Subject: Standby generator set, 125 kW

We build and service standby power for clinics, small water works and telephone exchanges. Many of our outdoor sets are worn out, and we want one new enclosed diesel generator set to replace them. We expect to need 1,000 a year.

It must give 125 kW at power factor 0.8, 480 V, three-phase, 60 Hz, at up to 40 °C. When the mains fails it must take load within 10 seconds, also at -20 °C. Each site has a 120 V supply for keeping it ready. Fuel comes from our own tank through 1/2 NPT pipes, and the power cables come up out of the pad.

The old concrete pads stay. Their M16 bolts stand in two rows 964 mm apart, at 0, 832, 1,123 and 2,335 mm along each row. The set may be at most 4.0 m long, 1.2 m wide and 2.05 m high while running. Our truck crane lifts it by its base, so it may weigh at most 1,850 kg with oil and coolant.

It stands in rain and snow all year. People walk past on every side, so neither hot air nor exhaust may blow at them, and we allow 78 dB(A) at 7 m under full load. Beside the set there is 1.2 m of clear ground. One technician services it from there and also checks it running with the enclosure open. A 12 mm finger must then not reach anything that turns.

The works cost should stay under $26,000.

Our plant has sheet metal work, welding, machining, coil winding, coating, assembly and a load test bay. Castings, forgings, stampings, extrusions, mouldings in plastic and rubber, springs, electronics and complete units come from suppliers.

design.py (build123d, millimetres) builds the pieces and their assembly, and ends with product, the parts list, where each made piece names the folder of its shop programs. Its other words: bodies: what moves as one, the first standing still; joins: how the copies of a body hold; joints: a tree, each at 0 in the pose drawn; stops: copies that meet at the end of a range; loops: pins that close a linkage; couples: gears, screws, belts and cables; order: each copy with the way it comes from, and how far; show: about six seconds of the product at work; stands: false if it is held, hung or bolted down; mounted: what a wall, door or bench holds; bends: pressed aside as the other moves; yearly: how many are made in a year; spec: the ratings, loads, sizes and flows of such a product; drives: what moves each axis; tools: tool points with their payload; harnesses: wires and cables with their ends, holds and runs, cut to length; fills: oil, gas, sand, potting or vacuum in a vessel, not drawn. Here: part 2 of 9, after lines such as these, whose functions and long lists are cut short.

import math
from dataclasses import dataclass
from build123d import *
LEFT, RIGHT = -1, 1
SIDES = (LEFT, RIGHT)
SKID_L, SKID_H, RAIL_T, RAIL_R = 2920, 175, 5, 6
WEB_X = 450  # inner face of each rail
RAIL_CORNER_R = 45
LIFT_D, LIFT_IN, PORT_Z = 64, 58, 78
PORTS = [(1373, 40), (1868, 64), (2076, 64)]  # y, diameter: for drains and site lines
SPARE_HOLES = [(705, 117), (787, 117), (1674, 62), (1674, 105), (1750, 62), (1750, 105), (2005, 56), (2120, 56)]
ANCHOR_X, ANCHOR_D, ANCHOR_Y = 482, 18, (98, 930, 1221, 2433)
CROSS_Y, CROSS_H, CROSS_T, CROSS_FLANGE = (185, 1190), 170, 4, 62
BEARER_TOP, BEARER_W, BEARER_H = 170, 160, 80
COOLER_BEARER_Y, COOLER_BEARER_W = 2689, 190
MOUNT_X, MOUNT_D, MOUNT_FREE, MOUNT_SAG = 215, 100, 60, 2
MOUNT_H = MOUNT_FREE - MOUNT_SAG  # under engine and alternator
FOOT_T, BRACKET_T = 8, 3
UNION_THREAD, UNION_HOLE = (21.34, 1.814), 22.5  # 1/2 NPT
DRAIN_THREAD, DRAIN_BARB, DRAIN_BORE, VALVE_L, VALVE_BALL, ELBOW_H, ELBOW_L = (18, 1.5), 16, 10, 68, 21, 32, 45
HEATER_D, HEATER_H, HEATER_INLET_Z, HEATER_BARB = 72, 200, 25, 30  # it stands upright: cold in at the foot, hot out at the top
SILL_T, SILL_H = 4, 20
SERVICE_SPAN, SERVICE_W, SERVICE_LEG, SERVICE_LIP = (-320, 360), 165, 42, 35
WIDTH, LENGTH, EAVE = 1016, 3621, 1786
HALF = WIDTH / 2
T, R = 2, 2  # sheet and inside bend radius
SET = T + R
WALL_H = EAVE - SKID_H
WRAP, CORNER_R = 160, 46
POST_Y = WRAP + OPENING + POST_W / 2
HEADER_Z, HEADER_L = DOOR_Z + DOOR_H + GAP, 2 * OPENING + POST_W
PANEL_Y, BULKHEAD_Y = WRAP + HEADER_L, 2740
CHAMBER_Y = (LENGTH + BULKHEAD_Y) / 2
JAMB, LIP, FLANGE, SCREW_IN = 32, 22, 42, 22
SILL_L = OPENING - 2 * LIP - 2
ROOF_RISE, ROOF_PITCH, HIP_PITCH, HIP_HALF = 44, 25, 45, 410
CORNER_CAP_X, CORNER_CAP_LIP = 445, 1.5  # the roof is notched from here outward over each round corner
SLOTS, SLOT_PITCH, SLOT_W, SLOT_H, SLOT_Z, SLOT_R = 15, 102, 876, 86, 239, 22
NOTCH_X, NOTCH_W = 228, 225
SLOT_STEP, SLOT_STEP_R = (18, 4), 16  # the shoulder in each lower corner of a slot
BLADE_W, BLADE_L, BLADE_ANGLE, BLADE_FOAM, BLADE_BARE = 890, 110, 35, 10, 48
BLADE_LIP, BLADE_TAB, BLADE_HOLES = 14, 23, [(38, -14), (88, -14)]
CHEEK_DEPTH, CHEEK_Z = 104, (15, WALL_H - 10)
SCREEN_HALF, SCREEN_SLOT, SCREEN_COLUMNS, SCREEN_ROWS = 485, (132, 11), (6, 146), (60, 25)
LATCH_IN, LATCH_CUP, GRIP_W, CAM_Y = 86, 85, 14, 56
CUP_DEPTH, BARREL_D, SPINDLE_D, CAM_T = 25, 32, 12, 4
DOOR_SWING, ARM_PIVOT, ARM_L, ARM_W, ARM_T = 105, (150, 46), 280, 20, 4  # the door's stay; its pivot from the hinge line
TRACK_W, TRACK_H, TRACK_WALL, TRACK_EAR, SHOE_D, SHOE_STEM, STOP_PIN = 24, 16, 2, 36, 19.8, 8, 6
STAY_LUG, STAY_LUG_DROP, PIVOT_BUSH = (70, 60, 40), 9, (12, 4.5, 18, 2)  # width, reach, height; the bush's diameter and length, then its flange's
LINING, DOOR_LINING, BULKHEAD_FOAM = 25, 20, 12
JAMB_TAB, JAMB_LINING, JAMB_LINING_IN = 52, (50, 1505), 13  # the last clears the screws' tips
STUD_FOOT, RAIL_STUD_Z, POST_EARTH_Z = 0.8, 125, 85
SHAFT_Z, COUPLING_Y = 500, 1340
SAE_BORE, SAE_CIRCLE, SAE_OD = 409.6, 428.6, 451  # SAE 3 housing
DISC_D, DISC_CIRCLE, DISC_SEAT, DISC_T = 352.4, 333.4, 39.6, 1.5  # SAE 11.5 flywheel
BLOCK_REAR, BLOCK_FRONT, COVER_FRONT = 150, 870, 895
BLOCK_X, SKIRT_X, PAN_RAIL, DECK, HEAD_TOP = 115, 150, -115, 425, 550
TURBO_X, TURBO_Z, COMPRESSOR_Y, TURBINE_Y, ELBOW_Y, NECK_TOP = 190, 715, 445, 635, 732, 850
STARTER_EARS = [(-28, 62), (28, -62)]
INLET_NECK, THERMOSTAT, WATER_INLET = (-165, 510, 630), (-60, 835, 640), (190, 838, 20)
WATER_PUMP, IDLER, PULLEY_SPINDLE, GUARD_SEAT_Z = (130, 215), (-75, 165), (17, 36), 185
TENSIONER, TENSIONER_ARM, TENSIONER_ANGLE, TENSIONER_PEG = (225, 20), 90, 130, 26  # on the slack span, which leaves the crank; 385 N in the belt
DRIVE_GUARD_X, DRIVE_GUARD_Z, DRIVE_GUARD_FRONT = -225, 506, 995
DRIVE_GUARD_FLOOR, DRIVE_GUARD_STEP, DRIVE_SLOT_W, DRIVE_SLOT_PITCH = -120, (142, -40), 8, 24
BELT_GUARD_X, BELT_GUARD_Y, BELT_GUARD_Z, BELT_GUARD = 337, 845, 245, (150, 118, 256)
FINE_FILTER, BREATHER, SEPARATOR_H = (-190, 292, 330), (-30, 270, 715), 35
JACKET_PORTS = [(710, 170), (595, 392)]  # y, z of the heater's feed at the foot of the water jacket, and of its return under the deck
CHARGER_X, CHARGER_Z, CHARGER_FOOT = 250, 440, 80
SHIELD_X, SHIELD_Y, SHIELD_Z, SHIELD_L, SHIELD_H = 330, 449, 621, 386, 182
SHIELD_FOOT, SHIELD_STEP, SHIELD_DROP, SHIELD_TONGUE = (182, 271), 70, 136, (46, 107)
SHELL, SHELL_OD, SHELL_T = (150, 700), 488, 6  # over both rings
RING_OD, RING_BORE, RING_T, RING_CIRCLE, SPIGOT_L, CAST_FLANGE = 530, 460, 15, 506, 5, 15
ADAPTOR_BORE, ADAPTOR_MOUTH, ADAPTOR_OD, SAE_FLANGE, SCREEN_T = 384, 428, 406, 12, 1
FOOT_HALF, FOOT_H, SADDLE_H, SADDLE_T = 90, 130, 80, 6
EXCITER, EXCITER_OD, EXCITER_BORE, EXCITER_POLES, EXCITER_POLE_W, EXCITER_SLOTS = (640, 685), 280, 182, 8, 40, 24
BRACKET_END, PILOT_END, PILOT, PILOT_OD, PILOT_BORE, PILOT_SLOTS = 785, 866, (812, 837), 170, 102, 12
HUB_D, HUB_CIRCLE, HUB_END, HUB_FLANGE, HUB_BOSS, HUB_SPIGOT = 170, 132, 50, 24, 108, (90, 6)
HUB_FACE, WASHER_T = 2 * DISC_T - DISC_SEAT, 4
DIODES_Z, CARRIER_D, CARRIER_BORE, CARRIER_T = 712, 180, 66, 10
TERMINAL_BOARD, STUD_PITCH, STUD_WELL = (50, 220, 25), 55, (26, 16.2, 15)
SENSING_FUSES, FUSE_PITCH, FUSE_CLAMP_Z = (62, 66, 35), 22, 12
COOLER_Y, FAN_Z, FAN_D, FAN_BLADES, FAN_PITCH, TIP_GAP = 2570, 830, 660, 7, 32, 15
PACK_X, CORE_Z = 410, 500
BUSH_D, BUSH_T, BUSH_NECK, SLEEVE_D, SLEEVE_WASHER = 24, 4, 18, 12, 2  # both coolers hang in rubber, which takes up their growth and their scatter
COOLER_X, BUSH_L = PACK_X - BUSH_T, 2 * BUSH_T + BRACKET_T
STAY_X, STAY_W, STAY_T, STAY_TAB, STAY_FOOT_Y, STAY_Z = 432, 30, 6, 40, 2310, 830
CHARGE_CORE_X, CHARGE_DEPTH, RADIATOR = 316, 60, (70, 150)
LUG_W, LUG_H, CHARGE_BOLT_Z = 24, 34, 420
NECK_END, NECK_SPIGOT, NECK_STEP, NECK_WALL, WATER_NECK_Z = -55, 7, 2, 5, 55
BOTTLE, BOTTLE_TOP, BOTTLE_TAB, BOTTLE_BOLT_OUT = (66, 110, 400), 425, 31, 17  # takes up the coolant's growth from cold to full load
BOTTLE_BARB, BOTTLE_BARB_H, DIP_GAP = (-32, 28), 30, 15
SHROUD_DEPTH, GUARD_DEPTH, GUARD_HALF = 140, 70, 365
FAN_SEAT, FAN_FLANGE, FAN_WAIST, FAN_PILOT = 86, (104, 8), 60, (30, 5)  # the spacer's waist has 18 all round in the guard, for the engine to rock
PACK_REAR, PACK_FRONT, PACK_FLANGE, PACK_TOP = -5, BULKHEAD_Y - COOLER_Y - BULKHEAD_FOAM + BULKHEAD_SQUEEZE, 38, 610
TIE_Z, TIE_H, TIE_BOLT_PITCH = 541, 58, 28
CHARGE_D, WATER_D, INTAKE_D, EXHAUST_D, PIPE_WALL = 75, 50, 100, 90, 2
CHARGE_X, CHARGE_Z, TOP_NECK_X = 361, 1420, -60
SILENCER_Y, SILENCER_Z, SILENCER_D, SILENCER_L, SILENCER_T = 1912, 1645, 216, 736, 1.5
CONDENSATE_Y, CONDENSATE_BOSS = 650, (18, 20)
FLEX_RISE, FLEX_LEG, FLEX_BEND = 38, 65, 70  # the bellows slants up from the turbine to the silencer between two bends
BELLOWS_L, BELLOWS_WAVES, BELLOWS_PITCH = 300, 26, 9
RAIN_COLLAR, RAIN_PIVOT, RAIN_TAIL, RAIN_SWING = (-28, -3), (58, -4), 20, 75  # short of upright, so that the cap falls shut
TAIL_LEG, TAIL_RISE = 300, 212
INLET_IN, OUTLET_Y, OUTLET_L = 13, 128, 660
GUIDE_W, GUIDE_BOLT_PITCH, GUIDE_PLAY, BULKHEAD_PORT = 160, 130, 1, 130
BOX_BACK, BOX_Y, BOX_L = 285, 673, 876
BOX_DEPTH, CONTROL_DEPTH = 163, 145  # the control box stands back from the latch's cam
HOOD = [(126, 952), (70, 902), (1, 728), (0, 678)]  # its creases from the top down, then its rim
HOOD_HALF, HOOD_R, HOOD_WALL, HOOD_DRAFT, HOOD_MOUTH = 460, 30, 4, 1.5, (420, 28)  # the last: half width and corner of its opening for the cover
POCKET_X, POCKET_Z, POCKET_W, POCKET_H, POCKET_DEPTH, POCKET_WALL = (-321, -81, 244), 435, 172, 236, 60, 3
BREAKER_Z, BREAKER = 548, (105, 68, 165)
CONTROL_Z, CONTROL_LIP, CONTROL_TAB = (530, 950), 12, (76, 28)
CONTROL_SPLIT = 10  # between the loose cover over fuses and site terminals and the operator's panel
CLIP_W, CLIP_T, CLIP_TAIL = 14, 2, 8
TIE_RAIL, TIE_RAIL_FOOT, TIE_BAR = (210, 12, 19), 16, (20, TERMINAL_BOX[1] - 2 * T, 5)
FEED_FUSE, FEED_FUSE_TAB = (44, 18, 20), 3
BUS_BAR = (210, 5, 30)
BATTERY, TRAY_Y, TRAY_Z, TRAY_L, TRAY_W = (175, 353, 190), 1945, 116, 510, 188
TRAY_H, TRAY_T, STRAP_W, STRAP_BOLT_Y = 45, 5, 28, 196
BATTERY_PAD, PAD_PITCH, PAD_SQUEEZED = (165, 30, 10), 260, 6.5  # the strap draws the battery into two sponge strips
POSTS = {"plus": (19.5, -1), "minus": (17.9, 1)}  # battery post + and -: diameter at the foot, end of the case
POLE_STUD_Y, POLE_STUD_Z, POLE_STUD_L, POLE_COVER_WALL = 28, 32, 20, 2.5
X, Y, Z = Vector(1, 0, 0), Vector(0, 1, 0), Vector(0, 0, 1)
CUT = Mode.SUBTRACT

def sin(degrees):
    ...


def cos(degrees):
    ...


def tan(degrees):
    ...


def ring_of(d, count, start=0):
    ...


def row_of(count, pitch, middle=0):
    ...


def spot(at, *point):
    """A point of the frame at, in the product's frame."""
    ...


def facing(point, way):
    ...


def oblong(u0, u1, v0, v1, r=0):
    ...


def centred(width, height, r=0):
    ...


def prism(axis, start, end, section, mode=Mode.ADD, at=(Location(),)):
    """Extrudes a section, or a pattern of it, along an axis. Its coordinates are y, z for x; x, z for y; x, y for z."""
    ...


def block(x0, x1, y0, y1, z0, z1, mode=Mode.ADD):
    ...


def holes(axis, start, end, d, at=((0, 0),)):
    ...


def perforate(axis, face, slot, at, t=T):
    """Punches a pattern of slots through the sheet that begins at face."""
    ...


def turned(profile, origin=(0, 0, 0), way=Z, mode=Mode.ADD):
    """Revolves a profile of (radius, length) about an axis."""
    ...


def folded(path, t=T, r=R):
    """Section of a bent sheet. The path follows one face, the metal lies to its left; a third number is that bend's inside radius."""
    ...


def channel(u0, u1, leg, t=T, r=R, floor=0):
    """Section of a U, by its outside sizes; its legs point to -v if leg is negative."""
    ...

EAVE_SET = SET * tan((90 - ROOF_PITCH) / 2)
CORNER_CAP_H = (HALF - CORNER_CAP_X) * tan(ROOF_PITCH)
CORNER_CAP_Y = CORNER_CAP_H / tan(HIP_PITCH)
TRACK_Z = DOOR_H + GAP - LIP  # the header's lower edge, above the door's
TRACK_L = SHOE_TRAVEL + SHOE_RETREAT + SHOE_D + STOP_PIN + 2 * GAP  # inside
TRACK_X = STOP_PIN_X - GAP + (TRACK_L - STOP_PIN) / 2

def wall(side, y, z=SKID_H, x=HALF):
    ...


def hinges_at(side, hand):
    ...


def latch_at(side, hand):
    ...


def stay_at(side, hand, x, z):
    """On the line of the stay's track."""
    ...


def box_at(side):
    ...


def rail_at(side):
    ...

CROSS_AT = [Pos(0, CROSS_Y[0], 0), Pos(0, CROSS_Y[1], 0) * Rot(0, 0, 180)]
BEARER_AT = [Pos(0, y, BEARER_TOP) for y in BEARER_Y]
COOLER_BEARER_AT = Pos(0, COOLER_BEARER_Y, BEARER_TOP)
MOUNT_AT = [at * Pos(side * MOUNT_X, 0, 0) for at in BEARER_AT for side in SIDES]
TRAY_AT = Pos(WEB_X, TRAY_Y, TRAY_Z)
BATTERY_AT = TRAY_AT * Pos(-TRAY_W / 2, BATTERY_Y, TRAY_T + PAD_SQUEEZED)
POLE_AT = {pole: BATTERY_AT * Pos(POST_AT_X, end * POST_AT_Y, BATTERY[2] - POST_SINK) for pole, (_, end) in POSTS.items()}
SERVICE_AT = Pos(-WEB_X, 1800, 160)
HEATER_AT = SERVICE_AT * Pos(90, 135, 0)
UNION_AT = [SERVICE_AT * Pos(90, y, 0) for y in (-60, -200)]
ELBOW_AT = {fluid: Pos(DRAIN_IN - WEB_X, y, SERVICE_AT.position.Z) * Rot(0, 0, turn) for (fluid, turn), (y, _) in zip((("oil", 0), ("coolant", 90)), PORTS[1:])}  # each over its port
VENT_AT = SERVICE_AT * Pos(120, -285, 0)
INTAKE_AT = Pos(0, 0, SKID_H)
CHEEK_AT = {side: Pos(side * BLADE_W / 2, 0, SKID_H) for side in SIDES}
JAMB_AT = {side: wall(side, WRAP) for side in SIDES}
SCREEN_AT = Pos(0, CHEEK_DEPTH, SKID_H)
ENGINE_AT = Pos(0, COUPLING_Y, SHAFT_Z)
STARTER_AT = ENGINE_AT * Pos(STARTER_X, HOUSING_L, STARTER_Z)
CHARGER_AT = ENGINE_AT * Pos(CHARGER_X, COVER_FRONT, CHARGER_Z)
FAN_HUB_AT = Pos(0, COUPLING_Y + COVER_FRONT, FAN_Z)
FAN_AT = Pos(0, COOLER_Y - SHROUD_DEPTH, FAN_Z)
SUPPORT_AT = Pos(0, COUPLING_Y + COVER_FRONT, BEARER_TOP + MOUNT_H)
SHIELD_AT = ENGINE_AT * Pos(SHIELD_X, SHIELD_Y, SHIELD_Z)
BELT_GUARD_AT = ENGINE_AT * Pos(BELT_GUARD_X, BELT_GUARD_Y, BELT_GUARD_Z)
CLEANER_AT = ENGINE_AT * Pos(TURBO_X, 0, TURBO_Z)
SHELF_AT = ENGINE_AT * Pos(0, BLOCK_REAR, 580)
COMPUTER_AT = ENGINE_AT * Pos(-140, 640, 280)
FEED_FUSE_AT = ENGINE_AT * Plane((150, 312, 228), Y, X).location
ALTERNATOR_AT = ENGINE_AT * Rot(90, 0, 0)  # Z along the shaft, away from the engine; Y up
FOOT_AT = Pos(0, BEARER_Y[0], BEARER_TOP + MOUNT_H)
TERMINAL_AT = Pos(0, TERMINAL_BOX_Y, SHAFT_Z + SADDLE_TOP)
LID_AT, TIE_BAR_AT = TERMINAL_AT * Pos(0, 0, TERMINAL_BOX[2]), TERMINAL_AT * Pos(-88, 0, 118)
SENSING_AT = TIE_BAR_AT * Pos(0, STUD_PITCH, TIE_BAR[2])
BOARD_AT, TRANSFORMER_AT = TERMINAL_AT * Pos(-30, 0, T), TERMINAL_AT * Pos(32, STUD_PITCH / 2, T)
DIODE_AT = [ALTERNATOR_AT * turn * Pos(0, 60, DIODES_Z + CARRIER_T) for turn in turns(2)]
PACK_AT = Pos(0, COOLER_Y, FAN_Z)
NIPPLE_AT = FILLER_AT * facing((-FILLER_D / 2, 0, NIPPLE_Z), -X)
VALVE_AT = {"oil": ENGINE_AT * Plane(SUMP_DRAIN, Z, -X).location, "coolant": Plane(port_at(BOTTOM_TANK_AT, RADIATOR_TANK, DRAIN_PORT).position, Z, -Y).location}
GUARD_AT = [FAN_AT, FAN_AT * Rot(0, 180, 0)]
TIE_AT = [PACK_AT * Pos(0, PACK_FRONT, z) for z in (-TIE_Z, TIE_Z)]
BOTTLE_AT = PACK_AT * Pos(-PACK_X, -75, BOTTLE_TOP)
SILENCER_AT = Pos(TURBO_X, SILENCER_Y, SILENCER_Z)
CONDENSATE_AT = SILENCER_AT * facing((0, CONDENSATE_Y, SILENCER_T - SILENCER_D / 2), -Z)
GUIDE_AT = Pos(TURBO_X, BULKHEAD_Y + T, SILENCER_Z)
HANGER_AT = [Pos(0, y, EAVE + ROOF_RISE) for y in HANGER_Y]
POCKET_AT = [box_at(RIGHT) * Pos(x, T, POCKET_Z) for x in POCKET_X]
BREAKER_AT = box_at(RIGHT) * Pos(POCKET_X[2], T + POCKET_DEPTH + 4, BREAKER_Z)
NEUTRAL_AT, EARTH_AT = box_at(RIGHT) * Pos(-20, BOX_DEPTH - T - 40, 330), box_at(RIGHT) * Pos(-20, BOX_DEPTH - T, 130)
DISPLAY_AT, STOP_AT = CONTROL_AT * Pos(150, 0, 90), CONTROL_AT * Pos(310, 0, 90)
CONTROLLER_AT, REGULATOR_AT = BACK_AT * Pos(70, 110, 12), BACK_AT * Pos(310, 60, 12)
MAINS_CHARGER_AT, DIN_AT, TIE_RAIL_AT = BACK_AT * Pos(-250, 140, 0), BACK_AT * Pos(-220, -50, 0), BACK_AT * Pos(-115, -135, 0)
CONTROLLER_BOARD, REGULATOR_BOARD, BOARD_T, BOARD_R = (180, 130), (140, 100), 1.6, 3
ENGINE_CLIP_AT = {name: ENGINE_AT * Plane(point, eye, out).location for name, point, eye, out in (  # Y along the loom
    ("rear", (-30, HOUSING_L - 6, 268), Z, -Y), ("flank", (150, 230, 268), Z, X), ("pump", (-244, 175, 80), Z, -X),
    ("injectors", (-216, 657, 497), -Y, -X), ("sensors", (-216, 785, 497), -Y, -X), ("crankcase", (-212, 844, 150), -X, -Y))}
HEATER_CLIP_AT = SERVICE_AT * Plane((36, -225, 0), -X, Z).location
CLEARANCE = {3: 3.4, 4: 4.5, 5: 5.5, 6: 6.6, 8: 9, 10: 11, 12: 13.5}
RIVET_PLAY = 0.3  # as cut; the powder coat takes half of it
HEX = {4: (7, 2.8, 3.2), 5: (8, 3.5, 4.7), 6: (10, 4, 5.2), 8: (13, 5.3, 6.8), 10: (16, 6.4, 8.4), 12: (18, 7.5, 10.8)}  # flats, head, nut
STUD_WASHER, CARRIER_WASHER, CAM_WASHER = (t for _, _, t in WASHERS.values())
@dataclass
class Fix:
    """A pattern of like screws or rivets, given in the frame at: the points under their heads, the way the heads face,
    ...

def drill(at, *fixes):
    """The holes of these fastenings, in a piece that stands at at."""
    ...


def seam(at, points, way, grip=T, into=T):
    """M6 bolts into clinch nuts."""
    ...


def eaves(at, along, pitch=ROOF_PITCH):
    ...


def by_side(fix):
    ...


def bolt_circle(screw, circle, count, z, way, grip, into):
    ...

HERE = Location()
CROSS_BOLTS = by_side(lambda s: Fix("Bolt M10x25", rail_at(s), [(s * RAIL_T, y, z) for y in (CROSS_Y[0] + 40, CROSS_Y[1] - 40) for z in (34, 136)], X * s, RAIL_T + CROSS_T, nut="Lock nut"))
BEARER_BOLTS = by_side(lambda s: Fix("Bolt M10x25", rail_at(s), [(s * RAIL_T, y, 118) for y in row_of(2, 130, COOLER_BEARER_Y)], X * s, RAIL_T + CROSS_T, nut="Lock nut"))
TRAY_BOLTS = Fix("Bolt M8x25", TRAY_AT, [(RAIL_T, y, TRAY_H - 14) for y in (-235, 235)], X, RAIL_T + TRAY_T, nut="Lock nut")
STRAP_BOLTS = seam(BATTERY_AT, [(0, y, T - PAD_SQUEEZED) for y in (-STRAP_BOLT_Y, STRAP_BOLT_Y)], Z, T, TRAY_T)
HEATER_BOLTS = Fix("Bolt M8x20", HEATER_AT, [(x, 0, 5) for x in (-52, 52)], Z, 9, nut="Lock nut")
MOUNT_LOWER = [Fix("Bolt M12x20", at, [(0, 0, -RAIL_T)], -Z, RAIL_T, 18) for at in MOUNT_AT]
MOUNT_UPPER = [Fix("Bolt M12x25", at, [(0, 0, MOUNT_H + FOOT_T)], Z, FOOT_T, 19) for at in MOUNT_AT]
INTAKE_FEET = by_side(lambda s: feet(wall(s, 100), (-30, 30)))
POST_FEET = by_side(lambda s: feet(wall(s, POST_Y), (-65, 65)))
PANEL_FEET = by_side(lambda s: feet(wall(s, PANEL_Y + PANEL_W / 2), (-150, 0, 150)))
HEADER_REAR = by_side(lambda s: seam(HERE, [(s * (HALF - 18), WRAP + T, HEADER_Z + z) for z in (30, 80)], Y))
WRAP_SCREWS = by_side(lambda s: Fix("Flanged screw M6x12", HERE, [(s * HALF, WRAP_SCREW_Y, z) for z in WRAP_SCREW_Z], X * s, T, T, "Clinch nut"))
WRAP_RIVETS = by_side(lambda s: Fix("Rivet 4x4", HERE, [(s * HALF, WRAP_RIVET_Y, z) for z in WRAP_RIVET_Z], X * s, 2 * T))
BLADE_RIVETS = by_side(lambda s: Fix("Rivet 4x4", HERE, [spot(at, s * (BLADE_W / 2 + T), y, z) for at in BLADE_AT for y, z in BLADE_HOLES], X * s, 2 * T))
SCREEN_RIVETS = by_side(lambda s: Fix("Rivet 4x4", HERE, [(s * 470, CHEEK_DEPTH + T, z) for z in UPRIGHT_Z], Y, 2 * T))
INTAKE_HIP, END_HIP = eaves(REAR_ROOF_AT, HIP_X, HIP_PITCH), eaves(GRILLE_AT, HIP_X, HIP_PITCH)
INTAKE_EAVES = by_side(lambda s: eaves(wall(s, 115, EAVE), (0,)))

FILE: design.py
CHAMBER_EAVES = by_side(lambda s: eaves(wall(s, CHAMBER_Y, EAVE), row_of(3, 340)))
ROOF_JOINT = seam(HERE, [(x, POST_Y - T, EAVE + ROOF_RISE - 18) for x in row_of(3, 340)], -Y)
ROOF_END = seam(HERE, [(x, BULKHEAD_Y + T, EAVE + ROOF_RISE - 18) for x in row_of(3, 340)], Y)
HANGER_BOLTS = [Fix("Sealing bolt M6x16", at, [(x, 22, T) for x in (-340, 40, 340)], Z, T, BRACKET_T, "Clinch nut") for at in HANGER_AT]
CONDENSATE_PLUG = Fix("Bolt M10x20", CONDENSATE_AT, [(0, 0, CONDENSATE_BOSS[1])], Z, 0, CONDENSATE_BOSS[1])
GUIDE_BOLTS = Fix("Bolt M6x12", GUIDE_AT, [(x, T, z) for x in row_of(2, GUIDE_BOLT_PITCH) for z in row_of(2, GUIDE_BOLT_PITCH)], Y, 2 * T, nut="Nut")
DOORS = [(side, hand) for side in SIDES for hand in (1, -1)]
HINGE_SCREWS = {(door, leaf): [Fix("Pan screw M5x8", at, [(leaf * 17, T, z) for z in (-18, 18)], Y, T, 7) for at in hinges_at(*door)] for door in DOORS for leaf in (-1, 1)}
LATCH_SCREWS = {door: Fix("Pan screw M4x12", latch_at(*door), [(x, -4, z) for x in (-37, 45) for z in (-39, 39)], -Y, 4 + T, nut="Lock nut") for door in DOORS}
CAM_SCREW = {door: Fix("Bolt M5x10", latch_at(*door), [(0, CAM_Y + CAM_T + CAM_WASHER, 0)], Y, CAM_WASHER + 0.2, 11) for door in DOORS}
TRACK_RIVETS = {door: Fix("Rivet 4x4", stay_at(*door, TRACK_X, TRACK_Z), [(end * (TRACK_L / 2 + x), -TRACK_W / 2 - T, 6) for end in SIDES for x in (14, 28)], -Y, T + TRACK_WALL) for door in DOORS}
PIVOT_BOLT = {door: Fix("Bolt M8x25", stay_at(*door, ARM_PIVOT[0], TRACK_Z - STAY_LUG_DROP), [(0, 0, 0)], Z, BRACKET_T + PIVOT_BUSH[1] + PIVOT_BUSH[3], nut="Lock nut") for door in DOORS}

HOUSING_BOLTS = bolt_circle("Cap screw M10x30", SAE_CIRCLE, 12, SAE_FLANGE, Z, SAE_FLANGE, 24)
DISC_BOLTS = bolt_circle("Bolt M10x20", DISC_CIRCLE, 8, 2 * DISC_T - DISC_SEAT, Z, 2 * DISC_T, 24)
HUB_BOLTS = bolt_circle("Bolt M12x25", HUB_CIRCLE, 8, -DISC_SEAT - WASHER_T, -Z, WASHER_T + 2 * DISC_T, 24)
ADAPTOR_BOLTS = bolt_circle("Cap screw M10x30", RING_CIRCLE, 8, SHELL[0] - CAST_FLANGE, -Z, CAST_FLANGE, RING_T)
BRACKET_BOLTS = bolt_circle("Cap screw M10x30", RING_CIRCLE, 8, SHELL[1] + CAST_FLANGE, Z, CAST_FLANGE, RING_T)
INLET_SCREWS = bolt_circle("Pan screw M5x12", 446, 6, BRACKET_END + T, Z, T, 14)
PILOT_SCREWS = bolt_circle("Pan screw M5x12", 186, 4, PILOT_END + T, Z, T, 14)
OUTLET_SCREWS = [Fix("Pan screw M5x8", ALTERNATOR_AT * Rot(0, 0, a + turn), [(ADAPTOR_OD / 2 + SCREEN_T, 0, z) for z in (45, 105)], X, 1.5, 11) for turn in (0, 180) for a in (-48, 48)]
DIODE_SCREWS = [Fix("Bolt M4x12", at, [(x, 0, 4) for x in (-36, 36)], Z, 4, CARRIER_T) for at in DIODE_AT]
CARRIER_HEAD_Z = DIODES_Z + CARRIER_T + CARRIER_WASHER
CARRIER_BOLTS = Fix("Bolt M6x90", ALTERNATOR_AT, [(*p, CARRIER_HEAD_Z) for p in ring_of(100, 4, 45)], Z, CARRIER_HEAD_Z - EXCITER[0], nut="Nut")
MAGNET_BOLT = Fix("Bolt M10x25", ALTERNATOR_AT, [(0, 0, PILOT[1] + WASHER_T)], Z, WASHER_T + 1, 24)
TERMINAL_BOLTS = Fix("Bolt M6x12", TERMINAL_AT, [(x, y, T) for x, y in ((-120, 0), (-120, 95), (120, -95), (120, 95))], Z, T, SADDLE_T)
TRANSFORMER_BOLTS = Fix("Bolt M6x12", TRANSFORMER_AT, [(26, y, 4) for y in row_of(2, STUD_PITCH)], Z, 4 + T, SADDLE_T)
SENSING_SCREWS = Fix("Pan screw M4x12", SENSING_AT, [(0, y, 6) for y in row_of(2, SENSING_FUSES[1] + 12)], Z, 6, TIE_BAR[2])
LID_BOLTS = seam(LID_AT, [(x, y, T) for x in (-156, 156) for y in (-100, 100)], Z)
BOARD_BOLTS = Fix("Bolt M6x35", BOARD_AT, [(0, y, TERMINAL_BOARD[2]) for y in (-STUD_PITCH, STUD_PITCH)], Z, TERMINAL_BOARD[2] + T, SADDLE_T)
STUDS = Fix("Terminal stud M10x45", BOARD_AT * Rot(0, 0, 90), [(x, 0, STUD_WELL[2]) for x in row_of(4, STUD_PITCH)], -Z, TERMINAL_BOARD[2] - STUD_WELL[2] + STUD_WASHER, nut="Brass nut")
SKID_STUD = Fix("Terminal stud M10x35", BEARER_AT[0], [(370, RAIL_T - BEARER_W / 2, -55)], Y, RAIL_T, nut="Brass nut")
FRAME_STUD = Fix("Terminal stud M10x35", FOOT_AT, [(210, FOOT_T - FOOT_HALF, 70)], Y, FOOT_T, nut="Brass nut")

STARTER_BOLTS = Fix("Cap screw M10x30", STARTER_AT, [(x, 12, z) for x, z in STARTER_EARS], Y, 12, 24)
CHARGER_BOLTS = Fix("Bolt M10x40", CHARGER_AT, [(x, -45, -CHARGER_FOOT - 24) for x in (5, 45)], -Z, 24, 20)
FAN_HUB_BOLTS = Fix("Cap screw M10x30", FAN_HUB_AT, [(x, 12, z) for x in (-95, 95) for z in (-30, 30)], Y, 12, 24)
FAN_BOLTS = Fix("Bolt M10x20", FAN_AT, [(x, 5, z) for x, z in ring_of(60, 4, 45)], Y, 5, 20)
SPACER_BOLTS = Fix("Bolt M8x20", FAN_HUB_AT, [(x, FAN_SEAT + FAN_FLANGE[1], z) for x, z in ring_of(85, 4)], Y, FAN_FLANGE[1], 18)
SUPPORT_BOLTS = Fix("Bolt M12x25", SUPPORT_AT, [(x, FOOT_T, z) for x in (-125, 125) for z in (172, 208)], Y, FOOT_T, 24)
SHIELD_BOLTS = [Fix("Bolt M8x16", SHIELD_AT, [(-SHIELD_STEP, y, -105) for y in (205, 250)], X, T, 18),
                Fix("Bolt M8x16", SHIELD_AT, [(-44, y, SHIELD_H) for y in row_of(2, 44, TURBINE_Y - SHIELD_Y)], Z, T, 18)]
BELT_GUARD_BOLTS = Fix("Bolt M8x16", BELT_GUARD_AT, [(0, y, 103) for y in (14, 38)], X, T, 18)
DRIVE_GUARD_BOLTS = [Fix("Bolt M8x16", ENGINE_AT, [(DRIVE_GUARD_X - T, 872, z) for z in row_of(2, 70, GUARD_SEAT_Z)], -X, T, 18),
                     Fix("Bolt M8x16", ENGINE_AT, [(x, BLOCK_FRONT + T, DRIVE_GUARD_Z + 26) for x in (-10, 80)], Y, T, 18)]
TENSIONER_BOLT = Fix("Bolt M10x60", ENGINE_AT, [(TENSIONER[0], COVER_FRONT + 40, TENSIONER[1])], Y, 40, 24)
BACK_PLATE_BOLTS = {side: Fix("Bolt M8x16", ENGINE_AT, [(x, COVER_FRONT + T, z) for x, z in ((side * 128, 35), upper)], Y, T, 18) for side, upper in ((LEFT, (-90, 402)), (RIGHT, (145, 348)))}
LOWER_GUARD_BOLTS = {LEFT: seam(ENGINE_AT, [(DRIVE_GUARD_X - T, y, DRIVE_GUARD_FLOOR + 20) for y in (925, 975)], -X), RIGHT: seam(ENGINE_AT, [(BELT_GUARD_X, 920, z) for z in (50, 200)], X)}
SHELF_BOLTS = Fix("Bolt M10x25", SHELF_AT, [(x, -5, z) for x in (25, 90) for z in (-60, -120)], -Y, 5, 24)
CLEANER_BOLTS = Fix("Bolt M8x16", SHELF_AT, [(TURBO_X + x, y, -5) for x in (-45, 45) for y in (-60, -220)], -Z, 5, 14)
COMPUTER_BOLTS = Fix("Bolt M8x20", COMPUTER_AT, [(-6, y, z) for y in (-118, 118) for z in (-70, 70)], -X, 6, 18)
FEED_FUSE_BOLTS = Fix("Bolt M6x16", FEED_FUSE_AT, [(x, -FEED_FUSE[1], FEED_FUSE_TAB) for x in row_of(2, 24)], Z, FEED_FUSE_TAB, 17)
CLIP_BOLTS = [Fix("Flanged screw M6x12", at, [(0, 0, CLIP_T)], Z, CLIP_T, 14) for at in ENGINE_CLIP_AT.values()]
HEATER_CLIP_BOLT = Fix("Flanged screw M6x12", HEATER_CLIP_AT, [(0, 0, CLIP_T)], Z, CLIP_T + CROSS_T, nut="Nut")

PACK_FEET = by_side(lambda s: Fix("Bolt M10x25", HERE, [(s * 375, y, BEARER_TOP - CROSS_T) for y in (2630, 2700)], -Z, CROSS_T + 3, nut="Lock nut"))
RADIATOR_BOLTS = by_side(lambda s: Fix("Bolt M8x25", PACK_AT, [(s * (COOLER_X + BUSH_L + SLEEVE_WASHER), sum(RADIATOR) / 2, z) for z in row_of(2, 2 * CORE_Z + LUG_H)], X * s, BUSH_L + SLEEVE_WASHER, 16))
CHARGE_BOLTS = by_side(lambda s: Fix("Bolt M8x25", PACK_AT, [(s * (COOLER_X + BUSH_L + SLEEVE_WASHER), CHARGE_DEPTH / 2, z) for z in (-CHARGE_BOLT_Z, CHARGE_BOLT_Z)], X * s, BUSH_L + SLEEVE_WASHER, 16))
SHROUD_BOLTS = by_side(lambda s: seam(PACK_AT, [(s * (PACK_X + 23), PACK_REAR - T, z) for z in row_of(4, 310)], -Y, T, 3))
STAY_FEET = by_side(lambda s: Fix("Bolt M8x25", HERE, [(s * STAY_X, STAY_FOOT_Y, BEARER_TOP + STAY_T)], Z, STAY_T + RAIL_T, nut="Lock nut"))
STAY_HEADS = by_side(lambda s: Fix("Bolt M8x25", HERE, [(s * STAY_X, COOLER_Y + PACK_REAR - T - STAY_T, STAY_Z)], -Y, STAY_T + T + BRACKET_T, nut="Lock nut"))
TIE_BOLTS = [[seam(at, [(s * (PACK_X + BRACKET_T), -23, z) for z in row_of(2, TIE_BOLT_PITCH)], X * s, BRACKET_T, BRACKET_T) for s in SIDES] for at in TIE_AT]
GUARD_BOLTS = [seam(at, [(GUARD_HALF + 17, -T, z) for z in row_of(3, 300)], -Y) for at in GUARD_AT]
BOTTLE_BOLTS = seam(BOTTLE_AT, [(-4, 0, z) for z in (-BOTTLE[2] - BOTTLE_BOLT_OUT, BOTTLE_BOLT_OUT)], -X, 4)

BOX_FEET = by_side(lambda s: Fix("Bolt M8x20", HERE, [(s * x, y, CROSS_H + T) for x in (310, 405) for y in (CROSS_Y[0] + 30, CROSS_Y[1] - 30)], Z, T + CROSS_T, nut="Lock nut"))
COVER_BOLTS = {side: seam(box_at(side), [(x, 0, z) for x in row_of(2, BOX_L - 28) for z in heights], -Y) for side, heights in ((RIGHT, (57, 331, 654)), (LEFT, (670, 910)))}
SPLIT_BOLTS = seam(box_at(LEFT), [(x, 0, z) for x in row_of(2, 36, CONTROL_SPLIT) for z in (CONTROL_Z[0] + 16, CONTROL_Z[1] - 16)], -Y)
HOOD_SCREWS = Fix("Pan screw M5x12", box_at(RIGHT), [(x, BOX_DEPTH - 16, HOOD[0][1]) for x in row_of(4, 250)], Z, HOOD_WALL, T, "Clinch nut")
POCKET_SCREWS = [Fix("Pan screw M4x12", at, [(-32, -T, POCKET_H + 23), (32, -T, POCKET_H + 23), (0, -T, -14)], -Y, T + POCKET_WALL, nut="Lock nut") for at in POCKET_AT]
BREAKER_SCREWS = Fix("Pan screw M4x40", BREAKER_AT, [(x, 34, z) for x in (-36, 36) for z in (-50, 50)], -Y, BREAKER[1] - 34, T, "Clinch nut")
INSULATOR_AT = [NEUTRAL_AT * Pos(x, 0, 0) for x in (-85, 85)]
NEUTRAL_BOLTS = [Fix("Bolt M8x16", at, [(0, -5, 0)], -Y, 5, 13) for at in INSULATOR_AT]
INSULATOR_BOLTS = [Fix("Bolt M8x12", at, [(0, 40 + T, 0)], Y, T, 13) for at in INSULATOR_AT]
NEUTRAL_STUD = Fix("Terminal stud M10x35", NEUTRAL_AT, [(40, 0, 0)], Y, 5, nut="Brass nut")
EARTH_BOLTS = Fix("Bolt M8x20", EARTH_AT, [(x, T, 0) for x in (-85, 85)], Y, T + 5, nut="Lock nut")
EARTH_STUD = Fix("Terminal stud M10x35", EARTH_AT, [(x, T, 0) for x in (40, 0, -40)], Y, T + BUS_BAR[1], nut="Brass nut")  # frame, skid, and the site's protective conductor
DISPLAY_SCREWS = Fix("Pan screw M4x8", DISPLAY_AT, [(x, T, z) for x in (-95, 95) for z in (-65, 65)], Y, T, 8)
BOARD_SCREWS = [Fix("Pan screw M4x8", at, [(x, y, BOARD_T) for x in row_of(n, (w - 14) / (n - 1)) for y in row_of(2, h - 14)], Z, BOARD_T)
                for at, (w, h), n in ((CONTROLLER_AT, CONTROLLER_BOARD, 3), (REGULATOR_AT, REGULATOR_BOARD, 2))]
MAINS_CHARGER_SCREWS = Fix("Pan screw M5x8", MAINS_CHARGER_AT, [(x, y, 3) for x in (-92, 92) for y in (-40, 40)], Z, 3, T, "Clinch nut")
DIN_SCREWS = Fix("Pan screw M5x8", DIN_AT, [(x, 0, 1) for x in (-125, 125)], Z, 1, T, "Clinch nut")


@dataclass
class Stud:
    """A stud that takes ring lugs: the face under them, with Z along the stud; its thread; the thickness of each lug; its copy, or its piece and place."""
    at: Location
    d: int
    lugs: tuple
    on: str | tuple = ""


def nutted(fix, *lugs, k=0):
    return Stud(fix.places[k] * facing((0, 0, -fix.grip - HEX[fix.d][2]), -Z), fix.d, lugs, (fix.screw, fix.places[k]))


def weld_stud(at):
    return Stud(at * Pos(0, 0, STUD_FOOT), 5, (1,))


PHASES = {"N": "grey", "L1": "brown", "L2": "orange", "L3": "yellow"}
STUD_ORDER = ("N", "L3", "L2", "L1")  # on the terminal board, so that the breaker's poles are L1, L2, L3 from left to right
STARTER_STUDS = {"starter": ((46, 310, 76), 10, (3, 2, 1)), "starter earth": ((20, 355, -15), 10, (3, 1)), "solenoid": ((22, 310, 62), 5, (1,))}
CHARGER_STUD = (25, -135, 25)
LUG_STUDS = {
    **{net: nutted(STUDS, 3, 3, 1, k=k) for k, net in enumerate(STUD_ORDER)},
    "neutral bar": nutted(NEUTRAL_STUD, 3), "earth bar": nutted(EARTH_STUD, 3), "frame": nutted(FRAME_STUD, 3), "earth bar middle": nutted(EARTH_STUD, 3, k=1), "skid": nutted(SKID_STUD, 3),
    "site earth": nutted(EARTH_STUD, k=2),
    **{pole: Stud(POLE_AT[pole] * Pos(0, end * POLE_STUD_Y, POLE_STUD_Z), 10, (3,), f"Post clamp {pole}-1") for pole, (_, end) in POSTS.items()},
    **{name: Stud(STARTER_AT * facing(point, Y), d, lugs, "Starter-1") for name, (point, d, lugs) in STARTER_STUDS.items()},
    "charging": Stud(CHARGER_AT * facing(CHARGER_STUD, -Y), 8, (2,), "Charging alternator-1"),
}


# ---------------------------------------------------------------- pipes and hoses
@dataclass
class Run:
    """A pipe or hose through points of the product; its own origin is the first."""
    points: list
    bore: float
    d: float
    radius: float = 0

    def __post_init__(self):
        self.points = [Vector(p) for p in self.points]
        self.at = Pos(self.points[0])
        self.mouths = [(a, (b - a).normalized()) for a, b in (self.points[:2], self.points[:-3:-1])]


def toward(a, b, length):
    return a + (b - a).normalized() * length


GRIP = 35  # of a hose on its neck
NECK_Y = COOLER_Y + NECK_END
COMPRESSOR_NECK = spot(ENGINE_AT, TURBO_X, COMPRESSOR_Y, NECK_TOP)
APEX, KNEE = COMPRESSOR_NECK + Z * 200, Vector(CHARGE_X, 1930, CHARGE_Z)
ELBOW_WELD = toward(APEX, KNEE, 105)
MANIFOLD_NECK, TOP_NECK, PUMP_NECK = (spot(ENGINE_AT, *p) for p in (INLET_NECK, THERMOSTAT, WATER_INLET))
FLEX_WAY, TURBINE_BEND = Vector(0, cos(FLEX_RISE), sin(FLEX_RISE)), spot(ENGINE_AT, TURBO_X, ELBOW_Y, TURBO_Z)
EXHAUST_NECK, SILENCER_NECK, INLET_BEND = (TURBINE_BEND + FLEX_WAY * length for length in (FLEX_LEG, FLEX_LEG + BELLOWS_L, 2 * FLEX_LEG + BELLOWS_L))
TANK_Z = CORE_Z + WATER_NECK_Z

TAIL = spot(SILENCER_AT, 0, OUTLET_Y + OUTLET_L, 0)
PIPES = {
    "Charge elbow": Run([COMPRESSOR_NECK + Z * 20, APEX, ELBOW_WELD], CHARGE_D - 2 * PIPE_WALL, CHARGE_D, 60),
    "Hot charge pipe": Run([ELBOW_WELD, KNEE, (CHARGE_X, NECK_Y - 20, CHARGE_Z)], CHARGE_D - 2 * PIPE_WALL, CHARGE_D, 150),
    "Cold charge pipe": Run([(-CHARGE_X, NECK_Y - 20, CHARGE_Z), (-CHARGE_X, 2250, CHARGE_Z), (MANIFOLD_NECK.X, MANIFOLD_NECK.Y, CHARGE_Z), MANIFOLD_NECK + Z * 20], CHARGE_D - 2 * PIPE_WALL, CHARGE_D, 150),
    "Silencer inlet": Run([SILENCER_NECK, INLET_BEND, (TURBO_X, INLET_BEND.Y, SILENCER_Z - SILENCER_D / 2 + INLET_IN)], EXHAUST_D - 2 * PIPE_WALL, EXHAUST_D, FLEX_BEND),
    "Tail pipe": Run([TAIL, TAIL + Y * TAIL_LEG, TAIL + Y * TAIL_LEG + Z * TAIL_RISE], EXHAUST_D - 2 * PIPE_WALL, EXHAUST_D, 180),
}
RAIN_CAP_AT = Plane(PIPES["Tail pipe"].points[-1], X, -PIPES["Tail pipe"].mouths[1][1]).location  # Z out of the pipe, Y toward the pivot
RAIN_CAP_BOLT = Fix("Bolt M6x25", RAIN_CAP_AT, [(7, -EXHAUST_D / 2 - 13, sum(RAIN_COLLAR) / 2)], X, 14, nut="Nut")
BREATHER_PORT, VENT_PORT = spot(ENGINE_AT, *BREATHER), spot(VENT_AT, 0, 0, 40)
HEATER_INLET, HEATER_OUTLET = spot(HEATER_AT, 0, HEATER_D / 2 + HEATER_BARB, HEATER_INLET_Z), spot(HEATER_AT, 0, 0, HEATER_H + HEATER_BARB)
BLOCK_PORTS = [spot(ENGINE_AT, -SKIRT_X - 45, y, z) for y, z in JACKET_PORTS]
FUEL_PORTS = [Vector(-275, at.position.Y, z) for at, z in zip(UNION_AT, (SHAFT_Z + 350, SHAFT_Z + 70))]
OVERFLOW, BOTTLE_NECK = spot(NIPPLE_AT, 0, 0, 30), spot(BOTTLE_AT, *BOTTLE_BARB, BOTTLE_BARB_H)


def side_hose(low, high, bore, d):
    """From an upright barb to one that points left."""
    return Run([low - Z * 20, (low.X, low.Y, high.Z), high + X * 20], bore, d, 55)


def cranked_hose(low, high, bore, d):
    """From an upright barb, along the set, to one that points left."""
    return Run([low - Z * 20, (low.X, low.Y, high.Z), (low.X, high.Y, high.Z), high + X * 20], bore, d, 55)


def drain_hose(fluid, run_out, run_in):
    """From a drain valve to its elbow in the service bracket."""
    valve, elbow = VALVE_AT[fluid], ELBOW_AT[fluid]
    return Run([*[spot(valve, 0, 0, VALVE_L + z) for z in (-20, run_out)], *[spot(elbow, ELBOW_L + x, 0, ELBOW_H) for x in (run_in, -20)]], DRAIN_BARB, 24, 72)


HOSES = {
    "Turbo hose": Run([COMPRESSOR_NECK - Z * GRIP, COMPRESSOR_NECK + Z * (20 + GRIP)], CHARGE_D, CHARGE_D + 10),
    "Hot cooler hose": Run([(CHARGE_X, NECK_Y + GRIP, CHARGE_Z), (CHARGE_X, NECK_Y - 20 - GRIP, CHARGE_Z)], CHARGE_D, CHARGE_D + 10),
    "Cold cooler hose": Run([(-CHARGE_X, NECK_Y + GRIP, CHARGE_Z), (-CHARGE_X, NECK_Y - 20 - GRIP, CHARGE_Z)], CHARGE_D, CHARGE_D + 10),
    "Manifold hose": Run([MANIFOLD_NECK - Z * GRIP, MANIFOLD_NECK + Z * (20 + GRIP)], CHARGE_D, CHARGE_D + 10),
    "Intake hose": Run([spot(CLEANER_AT, 0, 360 + GRIP, 0), spot(CLEANER_AT, 0, 210 - GRIP, 0)], INTAKE_D, INTAKE_D + 10),
    "Top hose": Run([TOP_NECK - Z * GRIP, (TOP_NECK.X, TOP_NECK.Y, FAN_Z + TANK_Z), (TOP_NECK_X, NECK_Y + GRIP, FAN_Z + TANK_Z)], WATER_D, WATER_D + 10, 110),
    "Bottom hose": Run([PUMP_NECK + Z * GRIP, (PUMP_NECK.X, PUMP_NECK.Y, 440), (PUMP_NECK.X, 2440, FAN_Z - TANK_Z), (PUMP_NECK.X, NECK_Y + GRIP, FAN_Z - TANK_Z)], WATER_D, WATER_D + 10, 90),
    "Heater feed hose": Run([HEATER_INLET - Y * 20, *[(HEATER_INLET.X, BLOCK_PORTS[0].Y, z) for z in (HEATER_INLET.Z, BLOCK_PORTS[0].Z)], BLOCK_PORTS[0] + X * 20], 16, 24, 48),
    "Heater return hose": side_hose(HEATER_OUTLET, BLOCK_PORTS[1], 16, 24),
    "Fuel feed hose": side_hose(spot(UNION_AT[0], 0, 0, 40), FUEL_PORTS[0], 10, 17),
    "Fuel return hose": side_hose(spot(UNION_AT[1], 0, 0, 40), FUEL_PORTS[1], 10, 17),
    "Overflow hose": cranked_hose(BOTTLE_NECK, OVERFLOW, 10, 17),
    "Breather hose": Run([BREATHER_PORT - Z * 20, *[(port.X, port.Y, BREATHER_PORT.Z + 75) for port in (BREATHER_PORT, VENT_PORT)], VENT_PORT - Z * 20], 16, 24, 72),  # vents under the skid
    "Oil drain hose": drain_hose("oil", 30, 30),
    "Coolant drain hose": drain_hose("coolant", 90, 25),
}


# ---------------------------------------------------------------- skid
def mirrored(part):
    with BuildPart() as p:
        mirror(part, about=Plane.YZ)
    return p.part


def skid_rail(side, *fixes):
    reach = HALF - WEB_X
    path = [(side * reach, SKID_H), (0, SKID_H), (0, 0), (side * reach, 0)]
    with BuildPart() as p:
        prism("y", 0, SKID_L, folded(path[::side], RAIL_T, RAIL_R))
        prism("z", 0, SKID_H, [(0, 0), (side * reach, 0, RAIL_CORNER_R), (side * reach, SKID_L, RAIL_CORNER_R), (0, SKID_L)], Mode.INTERSECT)
        holes("x", -RAIL_T, RAIL_T, LIFT_D, [(LIFT_IN, PORT_Z), (SKID_L - LIFT_IN, PORT_Z)])
        if side == LEFT:
            for y, d in PORTS:
                holes("x", -RAIL_T, RAIL_T, d, [(y, PORT_Z)])
            holes("x", -RAIL_T, RAIL_T, 11, SPARE_HOLES)
        holes("z", 0, RAIL_T, ANCHOR_D, [(side * (ANCHOR_X - WEB_X), y) for y in ANCHOR_Y])  # M16 anchors
        drill(rail_at(side), *[fix[side] for fix in (CROSS_BOLTS, BEARER_BOLTS, INTAKE_FEET, POST_FEET, PANEL_FEET)], *fixes)
    return p.part


def make_skid_rail_left():
    return skid_rail(LEFT)


def make_skid_rail_right():
    return skid_rail(RIGHT, TRAY_BOLTS)


def make_cross_member():
    with BuildPart() as p:
        prism("x", 10 - WEB_X, WEB_X - 10, folded([(CROSS_FLANGE, CROSS_H), (0, CROSS_H), (0, 0), (CROSS_FLANGE, 0)], CROSS_T, RAIL_R))
        prism("z", 14, CROSS_H - 14, channel(-WEB_X, WEB_X, CROSS_FLANGE, CROSS_T, RAIL_R))
        drill(CROSS_AT[0], *CROSS_BOLTS.values(), *BOX_FEET.values())
    return p.part


def make_machine_bearer():
    with BuildPart() as p:
        prism("x", -WEB_X, WEB_X, channel(-BEARER_W / 2, BEARER_W / 2, -BEARER_H, RAIL_T, RAIL_R))
        holes("z", -RAIL_T, 0, CLEARANCE[12], [(side * MOUNT_X, 0) for side in SIDES])
        drill(BEARER_AT[0], SKID_STUD)
        drill(BEARER_AT[1], *STAY_FEET.values())
    return p.part


def make_cooler_bearer():
    half = COOLER_BEARER_W / 2
    with BuildPart() as p:
        prism("x", 10 - WEB_X, WEB_X - 10, channel(-half, half, -BEARER_H, CROSS_T, RAIL_R))
        prism("y", 13 - half, half - 13, channel(-WEB_X, WEB_X, -BEARER_H, CROSS_T, RAIL_R))
        drill(COOLER_BEARER_AT, *BEARER_BOLTS.values(), *PACK_FEET.values())
    return p.part


def make_door_sill():
    with BuildPart() as p:
        Box(SILL_L, SILL_T, SILL_H, align=(Align.CENTER, Align.MIN, Align.MIN))
    return p.part


def make_service_bracket():  # carries the fuel unions, both drains and the coolant heater
    with BuildPart() as p:
        prism("y", *SERVICE_SPAN, folded([(SERVICE_W, -SERVICE_LIP), (SERVICE_W, 0), (0, 0), (0, -SERVICE_LEG)], CROSS_T, RAIL_R))
        holes("z", -CROSS_T, 0, UNION_HOLE, [tuple(at.position - SERVICE_AT.position)[:2] for at in (*UNION_AT, VENT_AT, *ELBOW_AT.values())])
        drill(SERVICE_AT, HEATER_BOLTS, HEATER_CLIP_BOLT)
    return p.part


def make_battery_tray():
    with BuildPart() as p:
        prism("y", -TRAY_L / 2, TRAY_L / 2, channel(-TRAY_W, 0, TRAY_H, TRAY_T, TRAY_T))
        drill(TRAY_AT, TRAY_BOLTS, STRAP_BOLTS)
    return p.part


def make_battery_strap():
    side, half, top, toe = BATTERY[0] / 2 + T + 0.5, BATTERY[1] / 2 + 0.7, BATTERY[2], STRAP_BOLT_Y + STRAP_W / 2
    with BuildPart() as p:
        prism("x", -STRAP_W / 2, STRAP_W / 2, folded([(-toe, -PAD_SQUEEZED), (-half, -PAD_SQUEEZED), (-half, top), (half, top), (half, -PAD_SQUEEZED), (toe, -PAD_SQUEEZED)]))
        prism("y", -20, 20, channel(-side, side, -25, floor=top + T))
        drill(BATTERY_AT, STRAP_BOLTS)
    return p.part


def make_battery_pad():
    with BuildPart() as p:
        Box(*BATTERY_PAD, align=(Align.CENTER, Align.CENTER, Align.MIN))
    return p.part


def make_isolator():
    r = MOUNT_D / 2
    with BuildPart() as p:
        turned([(0, 0), (r, 0), (r, 6), (r - 7, MOUNT_H / 2, 40), (r, MOUNT_H - 6), (r, MOUNT_H), (0, MOUNT_H)])
        drill(MOUNT_AT[0], MOUNT_LOWER[0], MOUNT_UPPER[0])
    return p.part


# ---------------------------------------------------------------- air intake
def eave_path(height, pitch=ROOF_PITCH):
    """The flange that a roof bevel is screwed to, down to the top of its wall."""
    return [(FLANGE * cos(pitch), height + FLANGE * sin(pitch)), (0, height)]


def intake_slot(height, crown_r, stepped=True):
    w, (step_w, step_h) = SLOT_W / 2, SLOT_STEP
    foot = [(w - step_w, 0), (w - step_w, step_h), (w, step_h, SLOT_STEP_R)] if stepped else [(w, 0)]
    half = [*foot, (w, height, crown_r)]
    return [*half, *[(-x, *rest) for x, *rest in half[::-1]]]


def make_intake_hood():
    sill, head = SLOT_Z - SKID_H, SLOT_Z - SKID_H + (SLOTS - 1) * SLOT_PITCH + SLOT_H + 5
    with BuildPart() as p:
        prism("z", SET, WALL_H - EAVE_SET, folded([(-HALF, WRAP), (-HALF, 0, CORNER_R - T), (HALF, 0, CORNER_R - T), (HALF, WRAP)]))
        prism("x", -HIP_HALF, HIP_HALF, folded([*eave_path(WALL_H, HIP_PITCH), (0, WALL_H - 10)]))
        prism("x", -440, 440, folded([(0, 10), (0, 0), (30, 0)]))
        for side in SIDES:
            for start, path in ((72, [*eave_path(WALL_H), (0, WALL_H - 10)]), (54, [(0, 10), (0, 0), (FLANGE, 0)])):
                prism("y", start, WRAP - 8, folded([(side * (HALF - y), z) for y, z in path][::-side]))
        lowest, *middle, highest = [(0, sill + SLOT_PITCH * k) for k in range(SLOTS)]
        prism("y", 0, T, intake_slot(SLOT_H, SLOT_R, stepped=False), CUT, [lowest])
        prism("y", 0, T, intake_slot(SLOT_H, SLOT_R), CUT, middle)
        prism("y", 0, T, intake_slot(head - highest[1], 0), CUT, [highest])
        for low, high in ((sill - 12, sill), (head, head + 6)):  # drain notches
            prism("y", 0, T, oblong(-NOTCH_W / 2, NOTCH_W / 2, low, high), CUT, [(side * NOTCH_X, 0) for side in SIDES])
        drill(INTAKE_AT, INTAKE_HIP, *[fix[side] for fix in (WRAP_SCREWS, WRAP_RIVETS, INTAKE_FEET, INTAKE_EAVES) for side in SIDES])
    return p.part


def make_corner_cap_right():  # closes the top of a round corner, and the ends of the two roof bevels behind it
    floor, x, y, top = -EAVE_SET, CORNER_CAP_X, CORNER_CAP_Y, CORNER_CAP_H - 1
    with BuildPart() as p:
        prism("z", floor, floor + T, [(x, -CORNER_CAP_LIP), (HALF + CORNER_CAP_LIP, -CORNER_CAP_LIP, CORNER_R + CORNER_CAP_LIP), (HALF + CORNER_CAP_LIP, WRAP), (x, WRAP)])
        block(x, HALF + CORNER_CAP_LIP, y, WRAP, floor, 0, CUT)
        prism("x", x + 1, HALF - 10, folded([(y - T, floor), (y + SET, floor), (y + SET, floor + SET + 0.5)]))
        prism("y", y + T, y + SET, [(x + 1, floor + SET), (HALF - 10, floor + SET), (HALF - 10, 10 * tan(ROOF_PITCH) - 0.5), (x + 1, top)])
        prism("y", 5, y - 1, folded([(x - SET, floor + SET + 0.5), (x - SET, floor), (x + T, floor)]))
        prism("x", x - SET, x - T, [(5, floor + SET), (y - 1, floor + SET), (y - 1, top - 0.5), (5, 4.5)])
    return p.part


def make_corner_cap_left():
    return mirrored(make_corner_cap_right())


def make_intake_cheek_right():
    reach = HALF - T - BLADE_W / 2
    with BuildPart() as p:
        prism("z", *CHEEK_Z, folded([(reach, CORNER_R + 1), (reach, CHEEK_DEPTH), (0, CHEEK_DEPTH), (0, 4)]))
        drill(CHEEK_AT[RIGHT], WRAP_RIVETS[RIGHT], BLADE_RIVETS[RIGHT], SCREEN_RIVETS[RIGHT])
    return p.part


def make_intake_cheek_left():
    return mirrored(make_intake_cheek_right())


def make_intake_blade():
    half = BLADE_W / 2
    with BuildPart() as p:
        prism("x", SET - half, half - SET, folded([(BLADE_L, 0), (0, 0), (-BLADE_LIP * sin(BLADE_ANGLE), -BLADE_LIP * cos(BLADE_ANGLE))]))
        prism("y", 22, BLADE_L - 8, channel(-half, half, -BLADE_TAB))
        holes("x", -half, half, 4 + RIVET_PLAY, BLADE_HOLES)
    return p.part


def pad(u0, u1, v0, v1, thickness, axis="y"):
    """A flat cut piece of lining."""
    with BuildPart() as p:
        prism(axis, 0, thickness, oblong(u0, u1, v0, v1))
    return p.part


def make_blade_lining():
    return pad(SET - BLADE_W / 2, BLADE_W / 2 - SET, BLADE_BARE, BLADE_L, BLADE_FOAM, "z")


def make_intake_screen():
    with BuildPart() as p:
        prism("y", 0, T, oblong(-SCREEN_HALF, SCREEN_HALF, *CHEEK_Z))
        drill(SCREEN_AT, *SCREEN_RIVETS.values())
        perforate("y", 0, centred(*SCREEN_SLOT), [(x, z) for x in row_of(*SCREEN_COLUMNS) for z in row_of(*SCREEN_ROWS, WALL_H / 2)])
    return p.part


def clear_header(x0, x1, top):
    """Ends a jamb's lip under the header's."""
    block(x0, x1, JAMB - R, JAMB + T, HEADER_Z - SKID_H - LIP - 1, top, CUT)


def make_corner_jamb_right():
    with BuildPart() as p:
        prism("z", *CHEEK_Z, folded([(-JAMB_TAB, T), (0, T), (0, JAMB), (LIP, JAMB)]))
        clear_header(-SET, LIP, WALL_H)
        drill(JAMB_AT[RIGHT], WRAP_SCREWS[RIGHT], HEADER_REAR[RIGHT])
    return p.part


def make_corner_jamb_left():
    return mirrored(make_corner_jamb_right())


def make_jamb_lining():
    width, top = JAMB_LINING
    return pad(-width / 2, width / 2, CHEEK_Z[0], top, LINING)


def make_corner_lining():  # narrower, to clear the nuts of the header's bolts
    width, foot = JAMB_LINING
    return pad(*row_of(2, width - JAMB_LINING_IN), foot, CHEEK_Z[1], LINING)
